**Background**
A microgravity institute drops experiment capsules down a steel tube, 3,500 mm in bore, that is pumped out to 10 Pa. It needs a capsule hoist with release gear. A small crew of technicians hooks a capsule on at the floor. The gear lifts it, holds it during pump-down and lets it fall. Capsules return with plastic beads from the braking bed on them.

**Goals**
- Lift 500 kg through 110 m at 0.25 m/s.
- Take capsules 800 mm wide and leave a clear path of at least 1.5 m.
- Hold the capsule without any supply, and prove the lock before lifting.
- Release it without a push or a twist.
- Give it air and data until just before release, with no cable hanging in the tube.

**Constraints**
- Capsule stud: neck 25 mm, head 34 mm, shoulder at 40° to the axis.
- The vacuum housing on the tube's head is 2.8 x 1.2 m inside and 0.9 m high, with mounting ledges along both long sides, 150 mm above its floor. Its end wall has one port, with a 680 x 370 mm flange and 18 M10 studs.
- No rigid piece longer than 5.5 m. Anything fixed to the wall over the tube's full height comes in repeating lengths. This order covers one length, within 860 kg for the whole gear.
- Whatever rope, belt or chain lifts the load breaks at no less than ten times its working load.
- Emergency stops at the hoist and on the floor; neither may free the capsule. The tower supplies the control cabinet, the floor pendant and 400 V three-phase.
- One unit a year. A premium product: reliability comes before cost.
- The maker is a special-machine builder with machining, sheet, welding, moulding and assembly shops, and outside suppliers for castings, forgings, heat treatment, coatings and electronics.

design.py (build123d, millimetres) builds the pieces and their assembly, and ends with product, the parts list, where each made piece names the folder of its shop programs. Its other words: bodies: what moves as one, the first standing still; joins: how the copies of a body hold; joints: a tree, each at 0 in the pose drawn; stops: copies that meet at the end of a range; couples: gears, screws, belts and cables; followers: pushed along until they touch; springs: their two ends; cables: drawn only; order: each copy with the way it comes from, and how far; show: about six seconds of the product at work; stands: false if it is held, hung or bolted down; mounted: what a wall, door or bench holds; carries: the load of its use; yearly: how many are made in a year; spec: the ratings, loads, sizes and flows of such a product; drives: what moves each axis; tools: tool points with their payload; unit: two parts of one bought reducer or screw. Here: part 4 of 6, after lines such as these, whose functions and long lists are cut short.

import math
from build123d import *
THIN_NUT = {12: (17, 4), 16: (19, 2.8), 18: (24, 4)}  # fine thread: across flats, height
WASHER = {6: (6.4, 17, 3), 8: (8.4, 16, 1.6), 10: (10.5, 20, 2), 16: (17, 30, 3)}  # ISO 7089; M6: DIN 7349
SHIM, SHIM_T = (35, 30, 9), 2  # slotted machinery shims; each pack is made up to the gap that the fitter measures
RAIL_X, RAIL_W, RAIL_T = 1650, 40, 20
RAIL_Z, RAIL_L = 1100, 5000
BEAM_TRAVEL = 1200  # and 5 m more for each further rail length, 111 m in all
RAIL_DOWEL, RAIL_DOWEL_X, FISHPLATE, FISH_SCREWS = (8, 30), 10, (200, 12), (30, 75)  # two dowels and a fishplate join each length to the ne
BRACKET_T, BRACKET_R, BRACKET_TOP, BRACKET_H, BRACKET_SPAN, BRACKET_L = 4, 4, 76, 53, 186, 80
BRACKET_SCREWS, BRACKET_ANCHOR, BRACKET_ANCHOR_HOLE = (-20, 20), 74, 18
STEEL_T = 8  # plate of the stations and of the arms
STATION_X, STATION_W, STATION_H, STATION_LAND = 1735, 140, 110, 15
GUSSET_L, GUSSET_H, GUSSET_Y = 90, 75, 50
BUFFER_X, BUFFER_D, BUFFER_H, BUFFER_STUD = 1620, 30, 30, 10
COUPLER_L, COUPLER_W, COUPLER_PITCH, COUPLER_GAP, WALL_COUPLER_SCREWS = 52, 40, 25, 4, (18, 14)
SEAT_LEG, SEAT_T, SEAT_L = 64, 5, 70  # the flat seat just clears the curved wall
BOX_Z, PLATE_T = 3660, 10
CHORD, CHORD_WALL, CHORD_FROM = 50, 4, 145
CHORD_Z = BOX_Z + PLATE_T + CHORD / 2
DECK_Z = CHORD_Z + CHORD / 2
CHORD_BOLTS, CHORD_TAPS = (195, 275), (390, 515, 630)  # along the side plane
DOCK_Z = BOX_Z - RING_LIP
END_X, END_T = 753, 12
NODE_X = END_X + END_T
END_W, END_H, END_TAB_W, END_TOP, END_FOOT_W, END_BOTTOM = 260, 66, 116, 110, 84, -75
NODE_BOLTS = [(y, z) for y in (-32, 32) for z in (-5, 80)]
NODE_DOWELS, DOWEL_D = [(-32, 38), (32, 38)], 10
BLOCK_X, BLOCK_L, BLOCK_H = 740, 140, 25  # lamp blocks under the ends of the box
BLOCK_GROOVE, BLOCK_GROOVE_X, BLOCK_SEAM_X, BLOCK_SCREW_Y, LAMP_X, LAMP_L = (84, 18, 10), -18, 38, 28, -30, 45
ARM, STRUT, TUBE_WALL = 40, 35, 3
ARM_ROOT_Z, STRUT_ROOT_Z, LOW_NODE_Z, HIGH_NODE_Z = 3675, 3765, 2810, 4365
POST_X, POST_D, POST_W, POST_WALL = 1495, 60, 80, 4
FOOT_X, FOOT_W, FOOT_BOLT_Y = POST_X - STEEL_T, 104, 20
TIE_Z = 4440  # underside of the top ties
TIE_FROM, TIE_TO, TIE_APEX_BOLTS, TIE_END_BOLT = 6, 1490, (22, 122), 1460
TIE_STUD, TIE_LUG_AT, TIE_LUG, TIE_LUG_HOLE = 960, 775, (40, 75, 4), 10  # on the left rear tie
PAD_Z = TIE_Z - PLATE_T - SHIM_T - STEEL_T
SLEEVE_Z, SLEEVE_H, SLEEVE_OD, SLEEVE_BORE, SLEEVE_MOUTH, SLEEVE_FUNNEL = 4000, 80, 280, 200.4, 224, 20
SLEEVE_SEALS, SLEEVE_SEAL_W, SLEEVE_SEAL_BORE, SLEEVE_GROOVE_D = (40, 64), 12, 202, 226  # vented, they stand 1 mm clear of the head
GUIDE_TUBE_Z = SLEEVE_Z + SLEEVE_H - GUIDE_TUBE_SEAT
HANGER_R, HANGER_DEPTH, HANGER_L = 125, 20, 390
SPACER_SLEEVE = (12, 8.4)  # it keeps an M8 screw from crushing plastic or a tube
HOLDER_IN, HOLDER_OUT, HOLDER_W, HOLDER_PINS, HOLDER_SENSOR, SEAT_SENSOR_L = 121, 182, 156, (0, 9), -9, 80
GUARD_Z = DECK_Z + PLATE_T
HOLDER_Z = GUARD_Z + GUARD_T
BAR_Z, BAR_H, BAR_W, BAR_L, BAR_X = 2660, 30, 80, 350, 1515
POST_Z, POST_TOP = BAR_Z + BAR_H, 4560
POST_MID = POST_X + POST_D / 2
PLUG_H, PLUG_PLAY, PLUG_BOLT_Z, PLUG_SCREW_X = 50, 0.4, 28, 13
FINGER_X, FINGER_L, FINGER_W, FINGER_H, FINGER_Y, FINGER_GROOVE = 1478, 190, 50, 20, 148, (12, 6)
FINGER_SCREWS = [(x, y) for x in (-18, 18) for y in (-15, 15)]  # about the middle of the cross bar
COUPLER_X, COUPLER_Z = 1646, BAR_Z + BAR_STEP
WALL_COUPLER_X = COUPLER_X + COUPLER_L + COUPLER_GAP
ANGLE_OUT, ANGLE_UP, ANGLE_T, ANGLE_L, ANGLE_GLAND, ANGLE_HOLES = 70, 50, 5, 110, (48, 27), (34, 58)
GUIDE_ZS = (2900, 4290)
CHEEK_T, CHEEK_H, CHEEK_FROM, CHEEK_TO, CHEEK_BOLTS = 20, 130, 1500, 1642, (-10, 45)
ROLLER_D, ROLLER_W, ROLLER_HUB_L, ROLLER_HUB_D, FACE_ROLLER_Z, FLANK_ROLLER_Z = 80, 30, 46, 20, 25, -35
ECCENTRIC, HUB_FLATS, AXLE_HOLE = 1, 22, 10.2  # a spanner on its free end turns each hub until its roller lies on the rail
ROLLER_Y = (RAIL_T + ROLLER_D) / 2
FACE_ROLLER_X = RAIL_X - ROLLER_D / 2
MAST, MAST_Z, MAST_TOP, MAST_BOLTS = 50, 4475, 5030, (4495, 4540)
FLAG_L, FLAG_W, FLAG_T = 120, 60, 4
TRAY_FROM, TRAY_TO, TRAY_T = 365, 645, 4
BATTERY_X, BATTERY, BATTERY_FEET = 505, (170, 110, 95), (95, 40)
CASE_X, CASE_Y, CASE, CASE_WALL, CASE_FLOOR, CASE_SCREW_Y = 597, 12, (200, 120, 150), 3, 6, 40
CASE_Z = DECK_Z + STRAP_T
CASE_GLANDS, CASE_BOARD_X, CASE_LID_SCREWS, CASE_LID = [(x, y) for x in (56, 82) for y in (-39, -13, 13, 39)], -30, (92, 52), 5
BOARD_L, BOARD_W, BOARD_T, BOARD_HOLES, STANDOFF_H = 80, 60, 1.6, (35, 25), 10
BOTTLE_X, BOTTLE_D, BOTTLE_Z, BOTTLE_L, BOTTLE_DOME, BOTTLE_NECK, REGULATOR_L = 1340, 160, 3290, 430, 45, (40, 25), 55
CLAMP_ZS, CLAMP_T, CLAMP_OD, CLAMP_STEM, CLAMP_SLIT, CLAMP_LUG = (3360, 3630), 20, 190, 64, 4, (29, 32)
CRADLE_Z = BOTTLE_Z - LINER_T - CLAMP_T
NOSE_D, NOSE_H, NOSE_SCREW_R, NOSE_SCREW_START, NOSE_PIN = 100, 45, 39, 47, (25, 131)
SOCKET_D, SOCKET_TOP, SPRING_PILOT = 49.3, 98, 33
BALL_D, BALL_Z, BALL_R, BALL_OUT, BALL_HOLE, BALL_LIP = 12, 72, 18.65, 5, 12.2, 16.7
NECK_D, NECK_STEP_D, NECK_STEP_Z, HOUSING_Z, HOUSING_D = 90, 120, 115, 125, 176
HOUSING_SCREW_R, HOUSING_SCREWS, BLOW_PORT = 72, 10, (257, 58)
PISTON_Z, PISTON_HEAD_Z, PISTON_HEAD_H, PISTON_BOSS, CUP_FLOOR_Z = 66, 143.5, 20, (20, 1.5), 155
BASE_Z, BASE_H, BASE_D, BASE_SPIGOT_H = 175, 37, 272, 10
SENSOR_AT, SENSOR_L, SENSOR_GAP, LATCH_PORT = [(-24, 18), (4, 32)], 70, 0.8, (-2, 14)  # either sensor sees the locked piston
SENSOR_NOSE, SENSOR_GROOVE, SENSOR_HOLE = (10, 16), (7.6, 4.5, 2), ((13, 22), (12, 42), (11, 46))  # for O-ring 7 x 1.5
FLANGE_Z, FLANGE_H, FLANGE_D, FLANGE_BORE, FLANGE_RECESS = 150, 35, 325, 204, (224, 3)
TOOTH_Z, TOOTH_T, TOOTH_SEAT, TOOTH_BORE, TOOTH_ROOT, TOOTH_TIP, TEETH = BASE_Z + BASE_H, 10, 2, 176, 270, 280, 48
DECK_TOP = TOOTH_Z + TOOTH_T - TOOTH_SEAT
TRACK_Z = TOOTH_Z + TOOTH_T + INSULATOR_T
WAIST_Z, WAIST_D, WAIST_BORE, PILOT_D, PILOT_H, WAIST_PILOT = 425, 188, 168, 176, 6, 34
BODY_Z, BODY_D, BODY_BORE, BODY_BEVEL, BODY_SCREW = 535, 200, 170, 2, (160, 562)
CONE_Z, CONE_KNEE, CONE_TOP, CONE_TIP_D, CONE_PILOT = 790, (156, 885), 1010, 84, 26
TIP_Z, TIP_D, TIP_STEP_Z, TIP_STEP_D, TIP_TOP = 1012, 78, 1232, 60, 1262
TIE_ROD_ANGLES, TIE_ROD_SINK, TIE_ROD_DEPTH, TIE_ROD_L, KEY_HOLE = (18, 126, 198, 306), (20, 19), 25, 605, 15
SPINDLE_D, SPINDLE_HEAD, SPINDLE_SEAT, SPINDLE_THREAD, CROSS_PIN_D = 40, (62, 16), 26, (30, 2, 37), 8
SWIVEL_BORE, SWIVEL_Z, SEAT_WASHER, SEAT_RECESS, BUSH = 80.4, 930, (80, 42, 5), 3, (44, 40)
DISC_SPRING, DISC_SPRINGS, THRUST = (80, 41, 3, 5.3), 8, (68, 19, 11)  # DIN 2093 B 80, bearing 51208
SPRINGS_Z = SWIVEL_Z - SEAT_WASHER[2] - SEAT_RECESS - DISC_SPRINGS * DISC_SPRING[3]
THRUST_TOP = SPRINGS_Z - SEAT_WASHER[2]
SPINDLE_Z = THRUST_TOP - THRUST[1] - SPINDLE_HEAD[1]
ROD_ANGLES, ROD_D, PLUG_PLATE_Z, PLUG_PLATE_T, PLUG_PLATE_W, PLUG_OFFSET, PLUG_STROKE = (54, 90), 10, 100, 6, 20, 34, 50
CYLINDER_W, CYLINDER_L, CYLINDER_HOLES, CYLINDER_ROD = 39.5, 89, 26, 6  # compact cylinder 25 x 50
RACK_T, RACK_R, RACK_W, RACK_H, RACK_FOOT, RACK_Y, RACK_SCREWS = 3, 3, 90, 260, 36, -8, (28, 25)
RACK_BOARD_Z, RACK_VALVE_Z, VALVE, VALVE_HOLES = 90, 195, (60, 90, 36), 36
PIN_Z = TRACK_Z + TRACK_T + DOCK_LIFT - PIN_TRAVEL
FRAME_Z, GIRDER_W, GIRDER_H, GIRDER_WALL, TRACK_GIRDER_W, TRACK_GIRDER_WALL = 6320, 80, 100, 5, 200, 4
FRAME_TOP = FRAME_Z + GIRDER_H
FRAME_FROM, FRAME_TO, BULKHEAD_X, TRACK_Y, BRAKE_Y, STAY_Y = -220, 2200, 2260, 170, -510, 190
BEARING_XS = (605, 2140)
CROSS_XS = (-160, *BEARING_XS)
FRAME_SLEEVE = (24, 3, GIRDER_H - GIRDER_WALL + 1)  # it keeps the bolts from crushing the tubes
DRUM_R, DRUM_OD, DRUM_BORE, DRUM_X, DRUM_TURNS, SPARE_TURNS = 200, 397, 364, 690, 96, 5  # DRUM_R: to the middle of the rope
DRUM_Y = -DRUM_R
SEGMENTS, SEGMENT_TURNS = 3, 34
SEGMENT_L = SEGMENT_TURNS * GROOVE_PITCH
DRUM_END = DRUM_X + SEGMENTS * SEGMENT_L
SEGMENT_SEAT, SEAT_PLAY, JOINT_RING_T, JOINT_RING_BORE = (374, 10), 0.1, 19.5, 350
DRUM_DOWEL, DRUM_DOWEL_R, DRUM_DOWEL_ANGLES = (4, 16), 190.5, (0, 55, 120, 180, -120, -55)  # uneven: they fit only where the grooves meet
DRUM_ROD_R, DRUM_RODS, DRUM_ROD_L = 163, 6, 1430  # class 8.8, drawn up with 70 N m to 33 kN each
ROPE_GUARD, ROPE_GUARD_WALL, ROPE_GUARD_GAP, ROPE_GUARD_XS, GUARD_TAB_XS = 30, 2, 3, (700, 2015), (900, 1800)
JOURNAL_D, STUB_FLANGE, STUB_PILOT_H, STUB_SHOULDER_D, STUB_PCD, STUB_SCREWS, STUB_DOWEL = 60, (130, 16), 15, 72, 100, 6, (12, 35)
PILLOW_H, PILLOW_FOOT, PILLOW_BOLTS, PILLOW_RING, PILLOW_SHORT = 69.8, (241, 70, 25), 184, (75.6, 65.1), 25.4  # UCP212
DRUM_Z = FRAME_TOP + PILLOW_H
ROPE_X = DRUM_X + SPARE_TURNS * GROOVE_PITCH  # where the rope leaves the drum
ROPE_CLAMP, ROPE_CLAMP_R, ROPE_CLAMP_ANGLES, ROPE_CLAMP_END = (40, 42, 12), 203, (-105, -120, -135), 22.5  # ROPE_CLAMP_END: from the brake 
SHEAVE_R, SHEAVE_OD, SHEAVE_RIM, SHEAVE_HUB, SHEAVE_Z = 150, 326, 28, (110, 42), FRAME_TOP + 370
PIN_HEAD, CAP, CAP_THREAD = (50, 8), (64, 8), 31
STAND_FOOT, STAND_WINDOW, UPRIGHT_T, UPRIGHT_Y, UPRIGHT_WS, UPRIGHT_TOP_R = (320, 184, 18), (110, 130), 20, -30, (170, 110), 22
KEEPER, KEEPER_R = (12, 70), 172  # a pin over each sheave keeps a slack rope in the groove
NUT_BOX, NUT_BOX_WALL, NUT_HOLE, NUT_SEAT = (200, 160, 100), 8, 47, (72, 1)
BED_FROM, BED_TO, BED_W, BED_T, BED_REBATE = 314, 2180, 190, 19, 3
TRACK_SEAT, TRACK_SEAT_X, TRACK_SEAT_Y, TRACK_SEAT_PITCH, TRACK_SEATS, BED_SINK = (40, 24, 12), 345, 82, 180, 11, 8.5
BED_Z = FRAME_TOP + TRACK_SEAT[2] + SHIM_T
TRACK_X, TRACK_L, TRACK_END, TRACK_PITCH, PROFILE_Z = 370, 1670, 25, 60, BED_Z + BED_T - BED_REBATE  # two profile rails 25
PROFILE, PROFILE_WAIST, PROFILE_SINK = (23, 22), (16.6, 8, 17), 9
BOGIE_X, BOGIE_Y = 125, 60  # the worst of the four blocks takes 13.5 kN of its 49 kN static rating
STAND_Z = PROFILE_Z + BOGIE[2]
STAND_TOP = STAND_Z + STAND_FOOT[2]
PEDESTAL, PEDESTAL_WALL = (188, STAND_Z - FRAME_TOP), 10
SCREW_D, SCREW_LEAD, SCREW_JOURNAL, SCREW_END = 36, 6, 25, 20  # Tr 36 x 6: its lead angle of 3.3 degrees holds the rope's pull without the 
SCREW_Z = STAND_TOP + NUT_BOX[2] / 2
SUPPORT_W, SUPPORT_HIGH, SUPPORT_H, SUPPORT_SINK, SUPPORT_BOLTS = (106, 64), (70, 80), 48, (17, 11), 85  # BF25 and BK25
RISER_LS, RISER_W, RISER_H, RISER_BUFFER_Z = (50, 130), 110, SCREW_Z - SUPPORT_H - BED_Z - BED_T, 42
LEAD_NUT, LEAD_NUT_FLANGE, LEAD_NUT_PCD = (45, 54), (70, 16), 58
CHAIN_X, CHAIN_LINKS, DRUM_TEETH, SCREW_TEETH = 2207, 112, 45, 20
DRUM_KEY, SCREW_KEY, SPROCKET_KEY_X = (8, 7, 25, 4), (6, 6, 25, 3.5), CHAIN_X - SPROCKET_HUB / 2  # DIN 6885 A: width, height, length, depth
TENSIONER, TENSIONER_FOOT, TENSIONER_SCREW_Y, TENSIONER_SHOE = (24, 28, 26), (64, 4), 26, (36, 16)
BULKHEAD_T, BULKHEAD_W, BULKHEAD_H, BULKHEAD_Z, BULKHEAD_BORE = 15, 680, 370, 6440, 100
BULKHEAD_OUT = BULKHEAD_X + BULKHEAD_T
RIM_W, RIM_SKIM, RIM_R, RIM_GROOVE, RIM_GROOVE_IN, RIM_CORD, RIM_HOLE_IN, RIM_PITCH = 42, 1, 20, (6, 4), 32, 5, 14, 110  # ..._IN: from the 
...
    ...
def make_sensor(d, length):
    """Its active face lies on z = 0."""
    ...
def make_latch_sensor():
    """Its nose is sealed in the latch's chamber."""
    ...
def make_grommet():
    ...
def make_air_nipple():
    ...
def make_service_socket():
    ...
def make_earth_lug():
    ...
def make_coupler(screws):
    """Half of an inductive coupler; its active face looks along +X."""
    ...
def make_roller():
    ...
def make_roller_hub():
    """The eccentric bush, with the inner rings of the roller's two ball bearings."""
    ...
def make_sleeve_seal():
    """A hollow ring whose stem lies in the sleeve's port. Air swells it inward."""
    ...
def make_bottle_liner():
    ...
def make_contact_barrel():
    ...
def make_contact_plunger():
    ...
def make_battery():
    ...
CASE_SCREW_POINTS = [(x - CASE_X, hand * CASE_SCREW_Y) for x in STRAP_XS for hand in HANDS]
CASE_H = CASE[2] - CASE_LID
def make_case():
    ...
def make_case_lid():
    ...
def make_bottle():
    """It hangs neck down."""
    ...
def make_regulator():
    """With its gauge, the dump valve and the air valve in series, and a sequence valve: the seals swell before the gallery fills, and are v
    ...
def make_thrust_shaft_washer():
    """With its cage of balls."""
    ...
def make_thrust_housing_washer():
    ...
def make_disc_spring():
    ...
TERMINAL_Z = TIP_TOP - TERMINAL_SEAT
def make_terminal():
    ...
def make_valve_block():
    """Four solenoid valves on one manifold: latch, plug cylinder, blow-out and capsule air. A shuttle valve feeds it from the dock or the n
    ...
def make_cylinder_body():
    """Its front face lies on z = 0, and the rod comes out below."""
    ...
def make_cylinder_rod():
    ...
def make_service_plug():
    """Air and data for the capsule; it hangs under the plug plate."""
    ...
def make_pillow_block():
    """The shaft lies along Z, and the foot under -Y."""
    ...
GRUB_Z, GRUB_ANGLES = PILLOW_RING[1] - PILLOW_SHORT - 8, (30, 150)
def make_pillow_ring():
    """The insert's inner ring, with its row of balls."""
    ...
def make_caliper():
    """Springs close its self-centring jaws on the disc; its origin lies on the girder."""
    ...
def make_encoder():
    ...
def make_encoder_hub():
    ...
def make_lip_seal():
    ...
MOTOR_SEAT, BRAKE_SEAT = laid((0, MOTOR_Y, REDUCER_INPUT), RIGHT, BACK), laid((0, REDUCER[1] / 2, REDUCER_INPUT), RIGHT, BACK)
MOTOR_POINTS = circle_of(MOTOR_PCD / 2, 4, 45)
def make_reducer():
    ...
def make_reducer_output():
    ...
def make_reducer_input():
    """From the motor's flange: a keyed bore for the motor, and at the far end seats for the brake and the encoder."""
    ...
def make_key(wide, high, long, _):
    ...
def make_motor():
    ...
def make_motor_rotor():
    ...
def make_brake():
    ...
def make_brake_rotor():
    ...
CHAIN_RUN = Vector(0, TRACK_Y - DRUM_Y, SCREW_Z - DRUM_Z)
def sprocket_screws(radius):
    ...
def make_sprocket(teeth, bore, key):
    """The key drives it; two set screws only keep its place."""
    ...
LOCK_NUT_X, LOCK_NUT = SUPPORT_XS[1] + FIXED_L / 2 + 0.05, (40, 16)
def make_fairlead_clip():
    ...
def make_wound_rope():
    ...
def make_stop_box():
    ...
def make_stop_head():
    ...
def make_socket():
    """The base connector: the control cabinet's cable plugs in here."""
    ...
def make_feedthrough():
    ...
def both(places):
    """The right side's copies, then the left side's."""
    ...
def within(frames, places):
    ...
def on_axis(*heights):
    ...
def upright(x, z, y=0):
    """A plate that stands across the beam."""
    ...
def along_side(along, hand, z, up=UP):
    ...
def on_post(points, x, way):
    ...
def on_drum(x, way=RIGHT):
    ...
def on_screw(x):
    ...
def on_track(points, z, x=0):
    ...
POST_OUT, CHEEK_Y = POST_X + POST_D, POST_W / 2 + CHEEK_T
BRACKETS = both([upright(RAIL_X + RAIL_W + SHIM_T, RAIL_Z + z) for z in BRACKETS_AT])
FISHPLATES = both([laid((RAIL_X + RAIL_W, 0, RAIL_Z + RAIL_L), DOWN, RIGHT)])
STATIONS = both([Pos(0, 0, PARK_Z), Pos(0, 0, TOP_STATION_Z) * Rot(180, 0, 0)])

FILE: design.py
DOCKS = [(hand * FINGER_Y, COUPLER_Z + lift) for lift in (0, BEAM_TRAVEL) for hand in HANDS]
WALL_COUPLERS = both([laid((WALL_COUPLER_X, y, z), LEFT, UP) for y, z in DOCKS])
COUPLERS = both([Pos(COUPLER_X, hand * FINGER_Y, COUPLER_Z) for hand in HANDS])
FINGERS = both([laid((FINGER_X, hand * FINGER_Y, COUPLER_Z), RIGHT, DOWN) for hand in HANDS])
BLOCKS = both([laid((BLOCK_X, 0, CHORD_Z + END_BOTTOM), RIGHT, DOWN)])
NODES = both([upright(END_X, CHORD_Z)])
LEFT_REAR = Rot(0, 0, 180) * along_side(0, -1, TIE_Z)
FACE_AXLES = both([laid((FACE_ROLLER_X, 0, z + FACE_ROLLER_Z), UP, BACK) for z in GUIDE_ZS])
FLANK_AXLES = both([laid((CHEEK_TO, hand * ROLLER_Y, z + FLANK_ROLLER_Z), UP, RIGHT) for z in GUIDE_ZS for hand in HANDS])
ROLLERS = within(within(FACE_AXLES, on_axis(-ROLLER_HUB_L / 2)) + FLANK_AXLES, [Pos(ECCENTRIC, 0)])
CARRIAGE_GLANDS = [(POST_X - ANGLE_GLAND[0], hand * ANGLE_GLAND[1]) for hand in HANDS]
TRAY_AT = Rot(0, 0, 180) * Pos(BATTERY_X, 0, BOX_Z + PLATE_T)
CASE_AT = Pos(CASE_X, CASE_Y, CASE_Z)
CASE_BOARD_AT = CASE_AT * Pos(CASE_BOARD_X, 0, CASE_FLOOR)
CLAMPS = [Pos(BOTTLE_X, 0, z) for z in CLAMP_ZS]
RACK_AT = laid((0, RACK_Y, DECK_TOP), UP, FRONT)
BOARDS = [CASE_BOARD_AT, laid((0, RACK_Y, DECK_TOP + RACK_BOARD_Z), UP, BACK)]
VALVE_AT = RACK_AT * Pos(RACK_VALVE_Z, 0, RACK_T)
DOCK_ELBOWS = [laid((*polar(SLEEVE_OD / 2, angle), SLEEVE_Z + z), (*polar(1, angle + turn), 0), (*polar(1, angle), 0)) for (angle, z), turn in zip(SLEEVE_PORTS, (-90, 90, 90))]
BODY_ELBOW = laid((*polar(BODY_BORE / 2 - 0.35, BODY_PORT[0]), BODY_PORT[1]), DOWN, (*polar(-1, BODY_PORT[0]), 0))
LATCH_ELBOW = laid((*LATCH_PORT, DECK_TOP), RIGHT, UP)
BLOW_ELBOW = laid((*polar(NECK_D / 2, BLOW_PORT[0]), BLOW_PORT[1]), UP, (*polar(1, BLOW_PORT[0]), 0))
SERVICE_PLUG = PLUG_PLATE_AT * Pos(PLUG_OFFSET, 0) * Rot(0, 0, -70)
BULKHEAD_AT = upright(BULKHEAD_OUT, DRUM_Z, DRUM_Y)
PILLOWS = [upright(x, DRUM_Z, DRUM_Y) for x in BEARING_XS]
FRAME_BOLTS = [(x, DRUM_Y + hand * PILLOW_BOLTS / 2) for x in BEARING_XS for hand in HANDS] + [(x, BRAKE_Y) for x in CALIPER_XS]
REDUCER_AT = Pos(REDUCER_X, DRUM_Y, DRUM_Z)
MOTOR_AT, BRAKE_AT = REDUCER_AT * MOTOR_SEAT, REDUCER_AT * BRAKE_SEAT
TETHERS = [laid((TETHER_X, DRUM_Y, DRUM_Z), FRONT, LEFT), BRAKE_AT * Pos(0, 0, BRAKE[1])]
STANDS = [laid((x, 0, 0), LEFT, UP) for x in STAND_XS]
SHEAVES = within(STANDS, [laid((0, 0, SHEAVE_Z), RIGHT, BACK)])
CAPS = [SHEAVES[0] * Pos(0, 0, -UPRIGHT_Y), SHEAVES[1] * facing((0, 0, -UPRIGHT_BACK), DOWN), on_drum(OUTPUT_X + OUTPUT_L),
        facing((BULKHEAD_X + TORQUE_PIN_L + 1, DRUM_Y + TORQUE_ARM, DRUM_Z), RIGHT)]
NUT_BOXES = [laid((x, UPRIGHT_BACK, SCREW_Z), BACK, UP) for x in STAND_XS]
NUT_AT = NUT_BOXES[1] * NUT_FACE * Pos(0, 0, -NUT_SEAT[1])
SPROCKETS = [laid(point, CHAIN_RUN, RIGHT) for point in ((CHAIN_X, DRUM_Y, DRUM_Z), (CHAIN_X, TRACK_Y, SCREW_Z))]
ROPE_CLAMPS = within([on_drum(DRUM_END)], clamp_places(ROPE_CLAMP_R, -ROPE_CLAMP_END))

RISERS = [laid((x, TRACK_Y, BED_Z + BED_T), way, UP) for x, way in zip(RISER_XS, (LEFT, RIGHT))]
TENSIONER_AT = Pos(CHAIN_X, DRUM_Y + STAY_Y, FRAME_TOP)
SEAL_AT = BULKHEAD_AT * Pos(0, 0, GASKET_GAP)
LATCH_SENSOR_Z = BASE_Z - BASE_SPIGOT_H - PISTON_BOSS[1] + SENSOR_GAP

AT = {
    # Guides
    "Rail": both([Pos(RAIL_X + RAIL_W / 2, 0, RAIL_Z)]),
    "Rail bracket": BRACKETS,
    "Rail shim": within(BRACKETS, level([(0, y) for y in BRACKET_SCREWS], -SHIM_T)),
    "Rail screw": within(BRACKETS, level([(0, y) for y in BRACKET_SCREWS], BRACKET_T)),
    "Rail dowel": both(level([(RAIL_X + RAIL_W / 2 + x, y) for x, y in RAIL_DOWEL_POINTS], RAIL_Z + RAIL_L - RAIL_DOWEL[1] / 2)),
    "Fishplate": FISHPLATES,
    "Fishplate screw": within(FISHPLATES, level([(x, 0) for x in FISH_SCREWS], FISHPLATE[1])),
    "Station back": within(STATIONS, [upright(STATION_X, 0)]),
    "Station shelf": within(STATIONS, [Pos(STATION_X, 0, -STEEL_T)]),
    "Station gusset": within(STATIONS, [laid((STATION_X, hand * GUSSET_Y + STEEL_T / 2, -STEEL_T), RIGHT, FRONT) for hand in HANDS]),
    "Buffer": within(STATIONS, [Pos(BUFFER_X, hand * ROLLER_Y) for hand in HANDS]),
    "Coupler seat": both([laid((WALL_COUPLER_X - COUPLER_L / 2 + SEAT_LEG, y, z), FRONT, DOWN) for y, z in DOCKS]),
    "Wall coupler": WALL_COUPLERS,
    "Wall coupler screw": within(WALL_COUPLERS, level(WALL_COUPLER_POINTS, -SEAT_T, DOWN)),
    # Centre box
    "Lower plate": on_axis(BOX_Z),
    "Upper plate": on_axis(DECK_Z),
    "Dock ring": on_axis(DOCK_Z),
    "Ring screw": level(RING_POINTS, BOX_Z, DOWN) + level(RING_TOP_POINTS[1:-1], DECK_Z + PLATE_T),
    "Chord": both([along_side(CHORD_FROM, hand, CHORD_Z, (0, 0, hand)) for hand in HANDS]),
    "Chord screw": level(on_all_sides(CHORD_BOLTS), DECK_Z + PLATE_T),
    "End plate": NODES,
    "Node dowel": within(NODES, level(NODE_DOWELS, 0)),
    "Node bolt": within(NODES, level(NODE_BOLTS, 0, DOWN)),
    "Node nut": within(NODES, level(NODE_BOLTS, END_T + STEEL_T)),
    "Lamp block": BLOCKS,
    "Block screw": within(BLOCKS, level(BLOCK_SCREW_POINTS, BLOCK_H - 7)),
    "Lamp": within(BLOCKS, level([(LAMP_X, 0)], BLOCK_H - BLOCK_GROOVE[2], DOWN)),
    "Lamp nut": within(BLOCKS, level([(LAMP_X, 0)], 0, DOWN)),
    "Contact guard": on_axis(GUARD_Z),
    "Contact holder": on_axis(HOLDER_Z),
    "Holder sleeve": level(HOLDER_POINTS, HOLDER_Z),
    "Holder washer": level(HOLDER_POINTS, HOLDER_Z + PLATE_T),
    "Holder screw": level(HOLDER_POINTS, HOLDER_Z + PLATE_T + WASHER[8][2]),
    "Contact barrel": level(PIN_POINTS, PIN_Z),
    "Contact plunger": level(PIN_POINTS, PIN_Z),
    "Barrel nut": level(PIN_POINTS, HOLDER_Z + PLATE_T),
    "Seat sensor": level([SEAT_SENSOR_POINT], GUARD_Z - GUARD_DEPTH),
    "Seat sensor nut": level([SEAT_SENSOR_POINT], HOLDER_Z + PLATE_T),
    # Arms, ties and the docking sleeve
    "Node plate": both([upright(NODE_X, CHORD_Z)]),
    **{f"{side} {kind}": both([strut_line(kind, hand)[1]]) for side, hand in (("Rear", 1), ("Front", -1)) for kind in ("arm", "strut", "diagonal")},
    "Lower foot": both([upright(FOOT_X, LOW_NODE_Z)]),
    "Upper foot": both([upright(FOOT_X, HIGH_NODE_Z)]),
    "Ledge": both([Pos(POST_X, 0, TIE_Z - STEEL_T)]),
    "Apex pad": both([along_side(sum(TIE_APEX_BOLTS) / 2, hand, PAD_Z) for hand in HANDS]),
    "Apex shim": both([along_side(along, hand, PAD_Z + STEEL_T) for hand in HANDS for along in TIE_APEX_BOLTS]),
    "Apex plate": on_axis(TIE_Z - PLATE_T),
    "Top tie": both([along_side(TIE_FROM, hand, TIE_Z + STRUT / 2) for hand in HANDS]),
    "Tie lug": [LEFT_REAR * Pos(TIE_LUG_AT, 0, -TIE_LUG[2]) * Rot(0, 0, 180)],
    "Tie bolt": [LEFT_REAR * facing((TIE_STUD, 0, 0), DOWN)],
    "Tie sleeve": [LEFT_REAR * Pos(TIE_STUD, 0, TUBE_WALL)],
    "Tie nut": [LEFT_REAR * Pos(TIE_STUD, 0, STRUT)],
    "Apex screw": level(on_all_sides(TIE_APEX_BOLTS), TIE_Z + TUBE_WALL),
    "Ledge screw": level(on_all_sides([TIE_END_BOLT]), TIE_Z + TUBE_WALL),
    "Seal ring": on_axis(SLEEVE_Z),
    "Sleeve seal": on_axis(*[SLEEVE_Z + z for z in SLEEVE_SEALS]),
    "Guide tube": on_axis(GUIDE_TUBE_Z),
    "Hanger": level(HANGER_POINTS, SLEEVE_Z + SLEEVE_H - HANGER_DEPTH + HANGER_L),
    "Hanger nut": level(HANGER_POINTS, TIE_Z),
    "Dock elbow": DOCK_ELBOWS,
    # Carriages
    "Post": both([laid((POST_MID, 0, POST_Z), UP, RIGHT)]),
    "Foot screw": on_post(FOOT_BOLT_POINTS, POST_X + POST_WALL, RIGHT),
    "Post plug": both([Pos(POST_MID, 0, POST_Z)]),
    "Plug screw": both(level([(POST_MID + x, y) for x, y in PLUG_SCREW_POINTS], POST_Z + PLUG_H)),
    "Plug bolt": on_post(PLUG_BOLT_POINTS, POST_OUT, RIGHT),
    "Plug nut": on_post(PLUG_BOLT_POINTS, POST_X - ANGLE_T, LEFT),
    "Gland angle": both([laid((POST_X, 0, POST_Z), BACK, UP)]),
    "Carriage gland": both(level(CARRIAGE_GLANDS, POST_Z, DOWN)),
    "Gland nut": both(level(CARRIAGE_GLANDS, POST_Z + ANGLE_T)),
    "Cross bar": both([laid((BAR_X, 0, POST_Z), BACK, DOWN)]),
    "Finger": FINGERS,
    "Finger screw": within(FINGERS, level([(BAR_X - FINGER_X + x, y) for x, y in FINGER_SCREWS], FINGER_H - 7)),
    "Coupler": COUPLERS,
    "Coupler screw": within(COUPLERS, level(COUPLER_POINTS, FINGER_GROOVE[1] - FINGER_H, DOWN)),
    "Guide cheek": both([laid((POST_MID, y, z), RIGHT, FRONT) for z in GUIDE_ZS for y in (CHEEK_Y, CHEEK_T - CHEEK_Y)]),
    "Cheek bolt": both([facing((POST_MID, CHEEK_Y, z), BACK) for z in CHEEK_BOLT_ZS]),
    "Cheek nut": both([facing((POST_MID, -CHEEK_Y, z), FRONT) for z in CHEEK_BOLT_ZS]),
    "Roller": ROLLERS,
    "Roller hub": ROLLERS,
    "Roller spacer": within(FACE_AXLES, on_axis(ROLLER_HUB_L / 2, -POST_W / 2)),
    "Axle washer": within(FACE_AXLES, [Pos(0, 0, CHEEK_Y), facing((0, 0, -CHEEK_Y), DOWN)]),
    "Face axle": within(FACE_AXLES, on_axis(CHEEK_Y + WASHER[10][2])),
    "Axle nut": within(FACE_AXLES, level([(0, 0)], -CHEEK_Y - WASHER[10][2], DOWN)),
    "Flank axle": within(FLANK_AXLES, on_axis(ROLLER_HUB_L)),
    "Mast": [laid((POST_X + POST_WALL + MAST / 2, 0, MAST_Z), UP, RIGHT)],
    "Flag": [Pos(POST_MID, 0, MAST_TOP)],
    "Mast bolt": [facing((POST_X + POST_WALL + TUBE_WALL, y, z), RIGHT) for y, z in MAST_BOLT_POINTS],
    "Mast nut": [facing((POST_X, y, z), LEFT) for y, z in MAST_BOLT_POINTS],
    # Equipment on the beam
    "Battery tray": [TRAY_AT * Pos(0, 0, -TRAY_T)],
    "Tray screw": within([Rot(0, 0, 180)], level(TRAY_POINTS, BOX_Z + PLATE_T - TRAY_T, DOWN)),
    "Battery": [TRAY_AT],
    "Battery screw": within([TRAY_AT], level(corners(*BATTERY_FEET), TRAY_T)),
    "Case strap": [Pos(x, 0, DECK_Z) for x in STRAP_XS],
    "Strap screw": level([on_side(along, hand) for along in CHORD_TAPS[1:] for hand in HANDS], CASE_Z),
    "Case": [CASE_AT],
    "Case screw": within([CASE_AT], level(CASE_SCREW_POINTS, CASE_FLOOR)),
    "Case gland": within([CASE_AT], level(CASE_GLANDS, 0, DOWN)),
    "Case lid": [CASE_AT * Pos(0, 0, CASE_H)],
    "Lid screw": within([CASE_AT], level(corners(*CASE_LID_SCREWS), CASE[2])),
    "Standoff": within(BOARDS, level(corners(*BOARD_HOLES), 0)),
    "Node board": within(BOARDS, on_axis(STANDOFF_H)),
    "Board screw": within(BOARDS, level(corners(*BOARD_HOLES), STANDOFF_H + BOARD_T)),
    "Bottle clamp": CLAMPS,
    "Bottle liner": CLAMPS,
    "Bottle cradle": [Pos(BOTTLE_X, 0, CRADLE_Z)],
    "Bottle cushion": [Pos(BOTTLE_X, 0, CRADLE_Z + CLAMP_T)],
    "Clamp screw": [facing((POST_X + POST_WALL, y, z), RIGHT) for y, z in CLAMP_BOLT_POINTS],
    "Pinch screw": within(CLAMPS, [facing((CLAMP_SCREW_X, -CLAMP_LUG[1] / 2, CLAMP_T / 2), FRONT)]),
    "Air bottle": [Pos(BOTTLE_X, 0, BOTTLE_Z)],
    "Regulator": [Pos(BOTTLE_X, 0, BOTTLE_Z - BOTTLE_NECK[1])],
    # Release head
    "Nose": on_axis(0),
    "Nose screw": level(NOSE_POINTS, 7, DOWN),
    "Latch ball": [Pos(*polar(BALL_R, angle), BALL_Z) for angle in BALL_ANGLES],
    "Latch housing": on_axis(NOSE_H),
    "Housing screw": level(HOUSING_POINTS, HOUSING_Z + 9, DOWN),
    "Piston": on_axis(PISTON_Z),
    "Latch seal": on_axis(PISTON_Z + PISTON_SEAL_Z, BASE_Z - BASE_SPIGOT_H / 2),
    "Latch spring": on_axis(SOCKET_TOP),
    "Base disc": on_axis(BASE_Z),
    "Latch sensor": level(SENSOR_AT, LATCH_SENSOR_Z),
    "Sensor seal": level(SENSOR_AT, LATCH_SENSOR_Z + SENSOR_GROOVE[1]),
    "Latch sensor nut": level(SENSOR_AT, DECK_TOP),
    "Head elbow": [LATCH_ELBOW, BLOW_ELBOW, BODY_ELBOW],
    "Grommet": level(HOSE_POINTS, HOUSING_Z, DOWN),
    "Air nipple": level([NIPPLE_POINT], HOUSING_Z, DOWN),
    "Service socket": level([SERVICE_POINT], HOUSING_Z, DOWN),
    "Flange": on_axis(FLANGE_Z),
    "Flange screw": level(FLANGE_POINTS, FLANGE_Z + 7, DOWN),
    "Toothed ring": on_axis(TOOTH_Z),
    "Tooth screw": level(TOOTH_POINTS, BASE_Z, DOWN),
    "Insulator": on_axis(TOOTH_Z + TOOTH_T),
    "Inner track": on_axis(TRACK_Z),
    "Outer track": on_axis(TRACK_Z),
    "Shell": on_axis(DECK_TOP),
    "Waist": on_axis(WAIST_Z),
    "Body": on_axis(BODY_Z),
    "Body screw": [radial(PILOT_R + 10, *BODY_SCREW)],
    "Cone": on_axis(CONE_Z),
    "Tie rod": level(TIE_ROD_POINTS, CONE_Z - CONE_PILOT + TIE_ROD_DEPTH),
    "Tie rod nut": level(TIE_ROD_POINTS, BASE_Z + TIE_ROD_SINK[1], DOWN),
    "Rack": [RACK_AT],
    "Rack screw": level(RACK_POINTS, DECK_TOP + RACK_T),
    "Valve block": [VALVE_AT],
    "Valve screw": within([RACK_AT], level(RACK_VALVE_POINTS, RACK_T + VALVE[2])),
    "Valve nut": within([RACK_AT], level(RACK_VALVE_POINTS, 0, DOWN)),
    "Plug cylinder": [CYLINDER_AT],
    "Cylinder rod": [CYLINDER_AT],
    "Cylinder screw": level(CYLINDER_POINTS, DECK_TOP + CYLINDER_L),
    "Rod stud": level(ROD_POINTS[:1], DECK_TOP - CYLINDER_ROD + 10),
    "Plug rod": level(ROD_POINTS, PLUG_PLATE_Z + PLUG_PLATE_T),
    "Plug plate": [PLUG_PLATE_AT],
    "Plate screw": level(ROD_POINTS, PLUG_PLATE_Z, DOWN),
    "Service plug": [SERVICE_PLUG],
    "Service plug nut": [SERVICE_PLUG * Pos(0, 0, PLUG_PLATE_T)],
    # Swivel
    "Spindle": on_axis(SPINDLE_Z),
    "Thrust shaft washer": on_axis(THRUST_TOP - THRUST[1]),
    "Thrust housing washer": on_axis(THRUST_TOP - THRUST[1]),
    "Spring seat": [Pos(0, 0, THRUST_TOP), facing((0, 0, SWIVEL_Z - SEAT_RECESS), DOWN)],
    "Disc spring": [facing((0, 0, SPRINGS_Z + (k + k % 2) * DISC_SPRING[3]), DOWN if k % 2 else UP) for k in range(DISC_SPRINGS)],
    "Swivel bush": on_axis(CONE_TOP - BUSH[1]),
    "Tip sleeve": on_axis(TIP_Z),
    "Cross pin": [radial(-35, 0, CROSS_PIN_Z)],
    "Rope terminal": on_axis(TERMINAL_Z),
    "Terminal set screw": [radial(seat / 2 + 16, angle, z) for _, seat, angle, z in TIP_SET_SCREWS],
    # Winch frame
    "Track girder": [Pos(FRAME_FROM, TRACK_Y, GIRDER_Z)],
    "Brake girder": [Pos(FRAME_FROM, BRAKE_Y, GIRDER_Z)],
    "Cross member": [laid((x, DRUM_Y, GIRDER_Z), BACK, UP) for x in CROSS_XS],
    "Frame foot": [laid((x, y, FRAME_Z), way, UP) for y, way in ((TRACK_Y + TRACK_GIRDER_W / 2, RIGHT), (BRAKE_Y - GIRDER_W / 2, LEFT)) for x in CROSS_XS],
    "Stay": [Pos(STAY_X, DRUM_Y + hand * STAY_Y, GIRDER_Z) for hand in HANDS],
    "Girder flange": [upright(BULKHEAD_X - END_FLANGE[2], GIRDER_Z, DRUM_Y + hand * STAY_Y) for hand in HANDS],
    "Guard tab": [upright(x, FRAME_TOP, BRAKE_Y) for x in GUARD_TAB_XS],
    "Rope guard": [Pos(ROPE_GUARD_XS[0], ROPE_GUARD_Y, DRUM_Z)],
    "Track seat": on_track(SEAT_POINTS, FRAME_TOP),
    "Pedestal": [laid((STAND_XS[0] + hand * BOGIE_X, TRACK_Y, FRAME_TOP + PEDESTAL[1] / 2), BACK, UP) for hand in HANDS],
    "Bulkhead": [upright(BULKHEAD_X, DRUM_Z, DRUM_Y)],
    "Rim seal": [upright(BULKHEAD_X + RIM_SKIM + RIM_GROOVE[1] - RIM_CORD / 2, BULKHEAD_Z, DRUM_Y)],
    "Bonded seal": within([BULKHEAD_AT], level(BULKHEAD_POINTS, 0)),
    "Bulkhead screw": within([BULKHEAD_AT], level(BULKHEAD_POINTS, BONDED_SEAL[2])),
    "Torque pin": [upright(BULKHEAD_X, DRUM_Z, DRUM_Y + TORQUE_ARM)],
    "Fairlead tab": on_axis(FRAME_Z - TAB_T),
    "Fairlead": on_axis(FRAME_Z),
    "Fairlead clip": on_axis(FRAME_Z + CLIP_Z),
    "Sensor tab": [Pos(x, 0, FRAME_Z - TAB_T) for x in LIMIT_XS],
    "Limit sensor": [Pos(x, 0, MAST_TOP + FLAG_T + BEAM_TRAVEL + LIMIT_GAP) for x in LIMIT_XS],
    "Limit sensor nut": [Pos(x, 0, FRAME_Z) for x in LIMIT_XS],
    "Stop box": [BULKHEAD_AT * Pos(*STOP_POINT)],
    "Stop button": [BULKHEAD_AT * Pos(*STOP_POINT)],
    "Stop screw": within([BULKHEAD_AT], level(STOP_SCREWS, STOP_BOX[2])),
    "Base connector": [BULKHEAD_AT * Pos(*SOCKET_POINT)],
    "Connector screw": within([BULKHEAD_AT], level(SOCKET_SCREWS, SOCKET[3])),
    "Feedthrough": [BULKHEAD_AT * Pos(*FEEDTHROUGH_POINT)],
    "Earth lug": [BULKHEAD_AT * Pos(*EARTH_POINT) * Rot(0, 0, 90)],
    "Earth screw": [BULKHEAD_AT * Pos(*EARTH_POINT, EARTH_LUG[1])],
    # Drum and its drive
    "Drum segment": [on_drum(DRUM_X + k * SEGMENT_L) for k in range(SEGMENTS - 1)],
    "Anchor segment": [on_drum(DRUM_END - SEGMENT_L)],
    "Joint ring": [on_drum(DRUM_X + k * SEGMENT_L - JOINT_RING_T / 2) for k in range(1, SEGMENTS)],
    "Drum dowel": within([on_drum(DRUM_X + (k + 1) * SEGMENT_L) for k in range(SEGMENTS)], level(DRUM_DOWEL_POINTS, -DRUM_DOWEL[1] / 2)),
    "Drum cheek": [on_drum(IDLE_X)],
    "Brake disc": [on_drum(DRIVE_X, LEFT)],
    "Rope clamp": ROPE_CLAMPS,
    "Anchor screw": within(ROPE_CLAMPS, on_axis(ROPE_CLAMP[2])),
    "Drum rod": within([on_drum(DRIVE_X)], level(DRUM_ROD_POINTS, 0)),
    "Drum nut": within([on_drum(IDLE_X)], level(DRUM_ROD_POINTS, 0, DOWN)),
    "Idle stub": [on_drum(IDLE_X, LEFT)],
    "Drive stub": [on_drum(DRIVE_X)],
    "Stub screw": within([on_drum(IDLE_X), on_drum(DRIVE_X, LEFT)], level(STUB_POINTS, DISC_H)),
    "Stub dowel": within([on_drum(DRIVE_X)], level(STUB_DOWEL_POINTS, STUB_FLANGE[1] - STUB_DOWEL[1])),
    "Wound rope": [on_drum(ROPE_X)],
    "Pillow block": PILLOWS,
    "Pillow ring": PILLOWS,
    "Grub screw": within(PILLOWS, [radial(JOURNAL_D / 2 + 8, angle, GRUB_Z) for angle in GRUB_ANGLES]),
    "Caliper": [laid((CALIPER_X, BRAKE_Y, FRAME_TOP), LEFT, UP)],
    "Frame washer": level(FRAME_BOLTS, FRAME_TOP + PILLOW_FOOT[2]),
    "Frame bolt": level(FRAME_BOLTS, FRAME_TOP + PILLOW_FOOT[2] + WASHER[16][2]),
    "Frame sleeve": level(FRAME_BOLTS, FRAME_TOP - GIRDER_WALL - FRAME_SLEEVE[2]),
    "Frame nut": level(FRAME_BOLTS, FRAME_TOP - GIRDER_WALL - FRAME_SLEEVE[2], DOWN),
    "Drum tether": TETHERS[:1],
    "Tether screw": within(TETHERS[:1], level(TETHER_POINTS, TETHER_T)),
    "Motor tether": TETHERS[1:],
    "Encoder": within(TETHERS, on_axis(TETHER_T)),
    "Encoder hub": within(TETHERS, on_axis(TETHER_T)),
    "Encoder screw": within(TETHERS, level(ENCODER_POINTS, 0, DOWN)),
    "Gasket": [BULKHEAD_AT],
    "Seal housing": [SEAL_AT],
    "Seal washer": within([SEAL_AT], level(GLAND_POINTS, GLAND_H)),
    "Seal screw": within([SEAL_AT], level(GLAND_POINTS, GLAND_H + WASHER[6][2])),
    "Lip seal": within([SEAL_AT], on_axis(-LIP_SEAL_Z, LIP_SEAL[1] - LIP_SEAL_Z)),
    "Drive key": [on_drum(DRIVE_X) * KEY_SEAT.location],
    "Reducer": [REDUCER_AT],
    "Reducer output": [on_drum(REDUCER_X)],
    "Reducer input": [MOTOR_AT],
    "End cap": CAPS,
    "Cap screw": within(CAPS, on_axis(CAP[1])),
    "Motor": [MOTOR_AT],
    "Motor rotor": [MOTOR_AT],
    "Motor screw": within([MOTOR_AT], level(MOTOR_POINTS, -MOTOR_FLANGE[1], DOWN)),
    "Brake": [BRAKE_AT],
    "Brake rotor": [BRAKE_AT],
    "Brake screw": within([BRAKE_AT], level(BRAKE_POINTS, BRAKE[1] + TETHER_T)),
    # Level-wind and sheaves
    "Drum sprocket": SPROCKETS[:1],
    "Screw sprocket": SPROCKETS[1:],
    "Drum key": [on_drum(DRIVE_X) * DRUM_KEY_SEAT.location],
    "Screw key": [on_screw(0) * SCREW_KEY_SEAT.location],
    "Sprocket set screw": [sprocket * place for sprocket, bore in zip(SPROCKETS, (JOURNAL_D, SCREW_END)) for place in sprocket_screws(bore / 2 + 12)],
    "Chain": SPROCKETS[:1],
    "Tensioner": [TENSIONER_AT],

    "Tensioner screw": within([TENSIONER_AT], level(TENSIONER_POINTS, TENSIONER_FOOT[1])),
    "Bed shim": on_track(SEAT_POINTS, BED_Z - SHIM_T),
    "Track bed": [Pos(0, TRACK_Y, BED_Z)],
    "Bed screw": on_track(SEAT_POINTS, PROFILE_Z - BED_SINK),
    "Lead screw": [on_screw(0)],
    "Lead nut": [NUT_AT],
    "Lead nut screw": within([NUT_AT], level(LEAD_NUT_POINTS, LEAD_NUT_FLANGE[1])),
    "Floating riser": RISERS[:1],
    "Fixed riser": RISERS[1:],
    "Traverse buffer": within(RISERS, [facing((0, 0, RISER_BUFFER_Z), LEFT)]),
    "Floating support": [Pos(SUPPORT_XS[0], TRACK_Y, SCREW_Z - SUPPORT_H)],
    "Fixed support": [Pos(SUPPORT_XS[1], TRACK_Y, SCREW_Z - SUPPORT_H)],
    "Support screw": on_track(SUPPORT_POINTS[0] + SUPPORT_POINTS[1], SCREW_Z - SUPPORT_H + SUPPORT_HIGH[0] - SUPPORT_SINK[1]),
    "Lock nut": [on_screw(LOCK_NUT_X)],
    "Profile rail": on_track([(TRACK_X, hand * BOGIE_Y) for hand in HANDS], PROFILE_Z),
    "Track screw": on_track(TRACK_POINTS, PROFILE_Z + PROFILE[1] - PROFILE_SINK),
    "Bogie": on_track(BOGIE_POINTS, PROFILE_Z, STAND_XS[1]),
    "Stand foot": [Pos(x, TRACK_Y, STAND_Z) for x in STAND_XS],
    "Pedestal screw": on_track(BOGIE_POINTS, STAND_TOP, STAND_XS[0]),
    "Stand screw": on_track(STAND_POINTS, STAND_TOP, STAND_XS[1]),
    "Nut box": NUT_BOXES,
    "Upright": within(STANDS, [laid((0, UPRIGHT_Y, SHEAVE_Z), RIGHT, FRONT)]),
    "Keeper pin": within(STANDS, [facing((0, UPRIGHT_Y - UPRIGHT_T, SHEAVE_Z + KEEPER_R), BACK)]),
    "Sheave": SHEAVES,
    "Sheave outer ring": SHEAVES,
    "Sheave inner ring": SHEAVES,
    "Circlip": within(SHEAVES, on_axis(CIRCLIP_Z)),
    "Load pin": [SHEAVES[0] * Pos(0, 0, -UPRIGHT_BACK)],
    "Axle": [SHEAVES[1] * facing((0, 0, BEARING_W), DOWN)],
    "Axle spacer": within(SHEAVES, on_axis(UPRIGHT_Y)) + [SHEAVES[0] * Pos(0, 0, BEARING_W)],
}

# Screws without a lock nut go in with medium threadlocker
SCREWS = {"Rail screw": (8, 20), "Fishplate screw": (8, 25), "Tie bolt": (8, 45), "Wall coupler screw": (5, 16), "Ring screw": (8, 25), "Chord screw": (8, 70), "Node bolt": (12, 35), "Block screw": (6, 30), "Holder screw": (8, 45),
          "Apex screw": (8, 25), "Ledge screw": (8, 12), "Foot screw": (8, 12), "Plug screw": (8, 65), "Plug bolt": (8, 80), "Finger screw": (6, 25), "Coupler screw": (5, 25),
          "Cheek bolt": (10, 130), "Face axle": (10, 140), "Flank axle": (10, 65), "Mast bolt": (8, 16), "Tray screw": (4, 10), "Battery screw": (4, 8), "Strap screw": (4, 12),
          "Case screw": (5, 12), "Lid screw": (4, 16), "Board screw": (3, 6), "Clamp screw": (6, 20), "Pinch screw": (6, 30), "Nose screw": (6, 50), "Housing screw": (8, 55),
          "Flange screw": (6, 30), "Tooth screw": (5, 45), "Rack screw": (6, 12), "Valve screw": (4, 45), "Cylinder screw": (4, 100), "Plate screw": (6, 16), "Stop screw": (4, 12),
          "Connector screw": (6, 12), "Stub screw": (12, 35), "Frame bolt": (16, 150), "Tether screw": (5, 8), "Encoder screw": (3, 6), "Seal screw": (6, 25), "Cap screw": (16, 35),
          "Motor screw": (12, 30), "Brake screw": (6, 75), "Lead nut screw": (6, 25), "Support screw": (10, 140), "Track screw": (6, 25), "Stand screw": (6, 25),
          "Pedestal screw": (10, 30), "Bed screw": (8, 20), "Tensioner screw": (5, 10), "Anchor screw": (10, 35), "Bulkhead screw": (10, 30), "Earth screw": (6, 8)}
SET_SCREWS = {"Terminal set screw": (8, 16), "Body screw": (6, 10), "Grub screw": (10, 8), "Sprocket set screw": (8, 12)}
RODS = {"Hanger": (8, HANGER_L), "Tie rod": (10, TIE_ROD_L), "Rod stud": (6, 20), "Drum rod": (12, DRUM_ROD_L)}
NUTS = {"Node nut": 12, "Hanger nut": 8, "Tie nut": 8, "Plug nut": 8, "Cheek nut": 10, "Mast nut": 8, "Valve nut": 4, "Drum nut": 12, "Frame nut": 16, "Barrel nut": 4}


def copies(shape, piece):
    return [place * shape for place in AT[piece]]


def fasteners(piece):
    if piece in NUTS:
        return copies(make_nut(NUTS[piece]), piece)
    if piece in RODS:
        return copies(make_round((RODS[piece][0], -RODS[piece][1], 0)), piece)
    return copies(make_screw(*SCREWS[piece]) if piece in SCREWS else make_set_screw(*SET_SCREWS[piece]), piece)


if __name__ == "__main__":
    assembly = Compound(children=[
        *copies(make_rail(), "Rail"),  # Rail
        *copies(make_rail_bracket(), "Rail bracket"),  # Rail bracket
        *copies(make_shim(), "Rail shim"),  # Rail shim
        *fasteners("Rail screw"),  # Rail screw
        *copies(make_dowel(*RAIL_DOWEL), "Rail dowel"),  # Rail dowel
        *copies(make_fishplate(), "Fishplate"),  # Fishplate
        *fasteners("Fishplate screw"),  # Fishplate screw
        *copies(make_station_back(), "Station back"),  # Station back
        *copies(make_station_shelf(), "Station shelf"),  # Station shelf
        *copies(make_station_gusset(), "Station gusset"),  # Station gusset
        *copies(make_buffer(), "Buffer"),  # Buffer
        *copies(make_coupler_seat(), "Coupler seat"),  # Coupler seat
        *copies(make_coupler(WALL_COUPLER_POINTS), "Wall coupler"),  # Wall coupler
        *fasteners("Wall coupler screw"),  # Wall coupler screw
        *copies(make_lower_plate(), "Lower plate"),  # Lower plate
        *copies(make_upper_plate(), "Upper plate"),  # Upper plate
        *copies(make_dock_ring(), "Dock ring"),  # Dock ring
        *fasteners("Ring screw"),  # Ring screw
        *copies(make_chord(), "Chord"),  # Chord
        *fasteners("Chord screw"),  # Chord screw
        *copies(make_end_plate(), "End plate"),  # End plate
        *copies(make_dowel(DOWEL_D, END_T + STEEL_T), "Node dowel"),  # Node dowel
        *fasteners("Node bolt"),  # Node bolt
        *fasteners("Node nut"),  # Node nut
        *copies(make_lamp_block(), "Lamp block"),  # Lamp block
        *fasteners("Block screw"),  # Block screw
        *copies(make_sensor(12, LAMP_L), "Lamp"),  # Lamp
        *copies(make_nut(12, THIN_NUT), "Lamp nut"),  # Lamp nut
        *copies(make_contact_guard(), "Contact guard"),  # Contact guard
        *copies(make_contact_holder(), "Contact holder"),  # Contact holder
        *copies(make_ring(*SPACER_SLEEVE, PLATE_T), "Holder sleeve"),  # Holder sleeve
        *copies(make_washer(8), "Holder washer"),  # Holder washer
        *fasteners("Holder screw"),  # Holder screw
        *copies(make_contact_barrel(), "Contact barrel"),  # Contact barrel
        *copies(make_contact_plunger(), "Contact plunger"),  # Contact plunger
        *fasteners("Barrel nut"),  # Barrel nut
        *copies(make_sensor(12, SEAT_SENSOR_L), "Seat sensor"),  # Seat sensor
        *copies(make_nut(12, THIN_NUT), "Seat sensor nut"),  # Seat sensor nut
        *copies(make_node_plate(), "Node plate"),  # Node plate
        *copies(make_rear_arm(), "Rear arm"),  # Rear arm
        *copies(make_rear_strut(), "Rear strut"),  # Rear strut
        *copies(make_rear_diagonal(), "Rear diagonal"),  # Rear diagonal
        *copies(make_front_arm(), "Front arm"),  # Front arm
        *copies(make_front_strut(), "Front strut"),  # Front strut
        *copies(make_front_diagonal(), "Front diagonal"),  # Front diagonal
        *copies(make_lower_foot(), "Lower foot"),  # Lower foot
        *copies(make_upper_foot(), "Upper foot"),  # Upper foot
        *copies(make_ledge(), "Ledge"),  # Ledge
        *copies(make_apex_pad(), "Apex pad"),  # Apex pad
        *copies(make_shim(), "Apex shim"),  # Apex shim
        *copies(make_apex_plate(), "Apex plate"),  # Apex plate
        *copies(make_top_tie(), "Top tie"),  # Top tie
        *copies(make_tie_lug(), "Tie lug"),  # Tie lug
        *fasteners("Tie bolt"),  # Tie bolt
        *copies(make_ring(*SPACER_SLEEVE, STRUT - TUBE_WALL), "Tie sleeve"),  # Tie sleeve
        *fasteners("Tie nut"),  # Tie nut
        *fasteners("Apex screw"),  # Apex screw
        *fasteners("Ledge screw"),  # Ledge screw
        *copies(make_seal_ring(), "Seal ring"),  # Seal ring
        *copies(make_sleeve_seal(), "Sleeve seal"),  # Sleeve seal
        *copies(make_guide_tube(), "Guide tube"),  # Guide tube
        *fasteners("Hanger"),  # Hanger
        *fasteners("Hanger nut"),  # Hanger nut
        *copies(make_elbow(), "Dock elbow"),  # Dock elbow
        *copies(make_post(), "Post"),  # Post
        *fasteners("Foot screw"),  # Foot screw
        *copies(make_post_plug(), "Post plug"),  # Post plug
        *fasteners("Plug screw"),  # Plug screw
        *fasteners("Plug bolt"),  # Plug bolt
        *fasteners("Plug nut"),  # Plug nut
        *copies(make_gland_angle(), "Gland angle"),  # Gland angle
        *copies(make_gland(), "Carriage gland"),  # Carriage gland
        *copies(make_nut(16, THIN_NUT), "Gland nut"),  # Gland nut
        *copies(make_cross_bar(), "Cross bar"),  # Cross bar
        *copies(make_finger(), "Finger"),  # Finger
        *fasteners("Finger screw"),  # Finger screw
        *copies(make_coupler(COUPLER_POINTS), "Coupler"),  # Coupler
        *fasteners("Coupler screw"),  # Coupler screw
        *copies(make_guide_cheek(), "Guide cheek"),  # Guide cheek
        *fasteners("Cheek bolt"),  # Cheek bolt
        *fasteners("Cheek nut"),  # Cheek nut
        *copies(make_roller(), "Roller"),  # Roller
        *copies(make_roller_hub(), "Roller hub"),  # Roller hub
        *copies(make_roller_spacer(), "Roller spacer"),  # Roller spacer
        *copies(make_washer(10), "Axle washer"),  # Axle washer
        *fasteners("Face axle"),  # Face axle
        *copies(make_axle_nut(), "Axle nut"),  # Axle nut
        *fasteners("Flank axle"),  # Flank axle
        *copies(make_mast(), "Mast"),  # Mast
        *copies(make_flag(), "Flag"),  # Flag
        *fasteners("Mast bolt"),  # Mast bolt
        *fasteners("Mast nut"),  # Mast nut
        *copies(make_battery_tray(), "Battery tray"),  # Battery tray
        *fasteners("Tray screw"),  # Tray screw
        *copies(make_battery(), "Battery"),  # Battery
        *fasteners("Battery screw"),  # Battery screw
        *copies(make_case_strap(), "Case strap"),  # Case strap
        *fasteners("Strap screw"),  # Strap screw
        *copies(make_case(), "Case"),  # Case
        *fasteners("Case screw"),  # Case screw
        *copies(make_gland(), "Case gland"),  # Case gland
        *copies(make_case_lid(), "Case lid"),  # Case lid
        *fasteners("Lid screw"),  # Lid screw
        *copies(make_standoff(), "Standoff"),  # Standoff
        *copies(make_node_board(), "Node board"),  # Node board
        *fasteners("Board screw"),  # Board screw
        *copies(make_bottle_clamp(), "Bottle clamp"),  # Bottle clamp
        *copies(make_bottle_liner(), "Bottle liner"),  # Bottle liner
        *copies(make_bottle_cradle(), "Bottle cradle"),  # Bottle cradle
        *copies(make_bottle_cushion(), "Bottle cushion"),  # Bottle cushion
        *fasteners("Clamp screw"),  # Clamp screw
        *fasteners("Pinch screw"),  # Pinch screw
        *copies(make_bottle(), "Air bottle"),  # Air bottle
        *copies(make_regulator(), "Regulator"),  # Regulator
        *copies(make_nose(), "Nose"),  # Nose
        *fasteners("Nose screw"),  # Nose screw
        *copies(make_ball(), "Latch ball"),  # Latch ball
        *copies(make_latch_housing(), "Latch housing"),  # Latch housing
        *fasteners("Housing screw"),  # Housing screw
        *copies(make_piston(), "Piston"),  # Piston
        *copies(make_o_ring(93, 4), "Latch seal"),  # Latch seal
        *copies(make_latch_spring(), "Latch spring"),  # Latch spring
        *copies(make_base_disc(), "Base disc"),  # Base disc
        *copies(make_latch_sensor(), "Latch sensor"),  # Latch sensor
        *copies(make_o_ring(7, 1.5), "Sensor seal"),  # Sensor seal
        *copies(make_nut(12, THIN_NUT), "Latch sensor nut"),  # Latch sensor nut
        *copies(make_elbow(), "Head elbow"),  # Head elbow
        *copies(make_grommet(), "Grommet"),  # Grommet
        *copies(make_air_nipple(), "Air nipple"),  # Air nipple
        *copies(make_service_socket(), "Service socket"),  # Service socket
        *copies(make_flange(), "Flange"),  # Flange
        *fasteners("Flange screw"),  # Flange screw
        *copies(make_toothed_ring(), "Toothed ring"),  # Toothed ring
        *fasteners("Tooth screw"),  # Tooth screw
        *copies(make_insulator(), "Insulator"),  # Insulator
        *copies(make_inner_track(), "Inner track"),  # Inner track
        *copies(make_outer_track(), "Outer track"),  # Outer track
        *copies(make_shell(), "Shell"),  # Shell
        *copies(make_waist(), "Waist"),  # Waist
        *copies(make_body(), "Body"),  # Body
        *fasteners("Body screw"),  # Body screw
        *copies(make_cone(), "Cone"),  # Cone
        *fasteners("Tie rod"),  # Tie rod
        *copies(make_tie_rod_nut(), "Tie rod nut"),  # Tie rod nut
        *copies(make_rack(), "Rack"),  # Rack
        *fasteners("Rack screw"),  # Rack screw
        *copies(make_valve_block(), "Valve block"),  # Valve block
        *fasteners("Valve screw"),  # Valve screw
        *fasteners("Valve nut"),  # Valve nut
        *copies(make_cylinder_body(), "Plug cylinder"),  # Plug cylinder
        *copies(make_cylinder_rod(), "Cylinder rod"),  # Cylinder rod
        *fasteners("Cylinder screw"),  # Cylinder screw
        *fasteners("Rod stud"),  # Rod stud
        *copies(make_plug_rod(), "Plug rod"),  # Plug rod
        *copies(make_plug_plate(), "Plug plate"),  # Plug plate
        *fasteners("Plate screw"),  # Plate screw
        *copies(make_service_plug(), "Service plug"),  # Service plug
        *copies(make_nut(12, THIN_NUT), "Service plug nut"),  # Service plug nut
        *copies(make_spindle(), "Spindle"),  # Spindle
        *copies(make_thrust_shaft_washer(), "Thrust shaft washer"),  # Thrust shaft washer
        *copies(make_thrust_housing_washer(), "Thrust housing washer"),  # Thrust housing washer
        *copies(make_spring_seat(), "Spring seat"),  # Spring seat
        *copies(make_disc_spring(), "Disc spring"),  # Disc spring
        *copies(make_ring(BUSH[0], SPINDLE_D + 0.04, BUSH[1]), "Swivel bush"),  # Swivel bush
        *copies(make_tip_sleeve(), "Tip sleeve"),  # Tip sleeve
        *copies(make_dowel(CROSS_PIN_D, 70), "Cross pin"),  # Cross pin
        *copies(make_terminal(), "Rope terminal"),  # Rope terminal
        *fasteners("Terminal set screw"),  # Terminal set screw
        *copies(make_track_girder(), "Track girder"),  # Track girder
        *copies(make_brake_girder(), "Brake girder"),  # Brake girder
        *copies(make_cross_member(), "Cross member"),  # Cross member
        *copies(make_frame_foot(), "Frame foot"),  # Frame foot
        *copies(make_stay(), "Stay"),  # Stay
        *copies(make_girder_flange(), "Girder flange"),  # Girder flange
        *copies(make_guard_tab(), "Guard tab"),  # Guard tab
        *copies(make_rope_guard(), "Rope guard"),  # Rope guard
        *copies(make_track_seat(), "Track seat"),  # Track seat
        *copies(make_pedestal(), "Pedestal"),  # Pedestal
        *copies(make_bulkhead(), "Bulkhead"),  # Bulkhead
        *copies(make_rim_seal(), "Rim seal"),  # Rim seal
        *copies(make_ring(*BONDED_SEAL), "Bonded seal"),  # Bonded seal
        *fasteners("Bulkhead screw"),  # Bulkhead screw
        *copies(make_torque_pin(), "Torque pin"),  # Torque pin
        *copies(make_fairlead_tab(), "Fairlead tab"),  # Fairlead tab
        *copies(make_fairlead(), "Fairlead"),  # Fairlead
        *copies(make_fairlead_clip(), "Fairlead clip"),  # Fairlead clip
        *copies(make_sensor_tab(), "Sensor tab"),  # Sensor tab
        *copies(make_sensor(*LIMIT_SENSOR), "Limit sensor"),  # Limit sensor
        *copies(make_nut(18, THIN_NUT), "Limit sensor nut"),  # Limit sensor nut
        *copies(make_stop_box(), "Stop box"),  # Stop box
        *copies(make_stop_head(), "Stop button"),  # Stop button
        *fasteners("Stop screw"),  # Stop screw
        *copies(make_socket(), "Base connector"),  # Base connector
        *fasteners("Connector screw"),  # Connector screw
        *copies(make_feedthrough(), "Feedthrough"),  # Feedthrough
        *copies(make_earth_lug(), "Earth lug"),  # Earth lug
        *fasteners("Earth screw"),  # Earth screw
        *copies(make_drum_segment(), "Drum segment"),  # Drum segment
        *copies(make_anchor_segment(), "Anchor segment"),  # Anchor segment
        *copies(make_joint_ring(), "Joint ring"),  # Joint ring
        *copies(make_dowel(*DRUM_DOWEL), "Drum dowel"),  # Drum dowel
        *copies(make_drum_cheek(), "Drum cheek"),  # Drum cheek
        *copies(make_brake_disc(), "Brake disc"),  # Brake disc
        *copies(make_rope_clamp(), "Rope clamp"),  # Rope clamp
        *fasteners("Anchor screw"),  # Anchor screw
        *fasteners("Drum rod"),  # Drum rod
        *fasteners("Drum nut"),  # Drum nut
        *copies(make_idle_stub(), "Idle stub"),  # Idle stub
        *copies(make_drive_stub(), "Drive stub"),  # Drive stub
        *fasteners("Stub screw"),  # Stub screw
        *copies(make_dowel(*STUB_DOWEL), "Stub dowel"),  # Stub dowel
        *copies(make_wound_rope(), "Wound rope"),  # Wound rope
        *copies(make_pillow_block(), "Pillow block"),  # Pillow block
        *copies(make_pillow_ring(), "Pillow ring"),  # Pillow ring
        *fasteners("Grub screw"),  # Grub screw
        *copies(make_caliper(), "Caliper"),  # Caliper
        *copies(make_washer(16), "Frame washer"),  # Frame washer
        *fasteners("Frame bolt"),  # Frame bolt
        *copies(make_frame_sleeve(), "Frame sleeve"),  # Frame sleeve
        *fasteners("Frame nut"),  # Frame nut
        *copies(make_drum_tether(), "Drum tether"),  # Drum tether
        *fasteners("Tether screw"),  # Tether screw
        *copies(make_motor_tether(), "Motor tether"),  # Motor tether
        *copies(make_encoder(), "Encoder"),  # Encoder
        *copies(make_encoder_hub(), "Encoder hub"),  # Encoder hub
        *fasteners("Encoder screw"),  # Encoder screw
        *copies(make_gasket(), "Gasket"),  # Gasket
        *copies(make_seal_housing(), "Seal housing"),  # Seal housing
        *copies(make_washer(6), "Seal washer"),  # Seal washer
        *fasteners("Seal screw"),  # Seal screw
        *copies(make_lip_seal(), "Lip seal"),  # Lip seal
        *copies(make_key(*KEY), "Drive key"),  # Drive key
        *copies(make_reducer(), "Reducer"),  # Reducer
        *copies(make_reducer_output(), "Reducer output"),  # Reducer output
        *copies(make_reducer_input(), "Reducer input"),  # Reducer input
        *copies(make_end_cap(), "End cap"),  # End cap
        *fasteners("Cap screw"),  # Cap screw
        *copies(make_motor(), "Motor"),  # Motor
        *copies(make_motor_rotor(), "Motor rotor"),  # Motor rotor
        *fasteners("Motor screw"),  # Motor screw
        *copies(make_brake(), "Brake"),  # Brake
        *copies(make_brake_rotor(), "Brake rotor"),  # Brake rotor
        *fasteners("Brake screw"),  # Brake screw
        *copies(make_sprocket(DRUM_TEETH, JOURNAL_D, DRUM_KEY), "Drum sprocket"),  # Drum sprocket
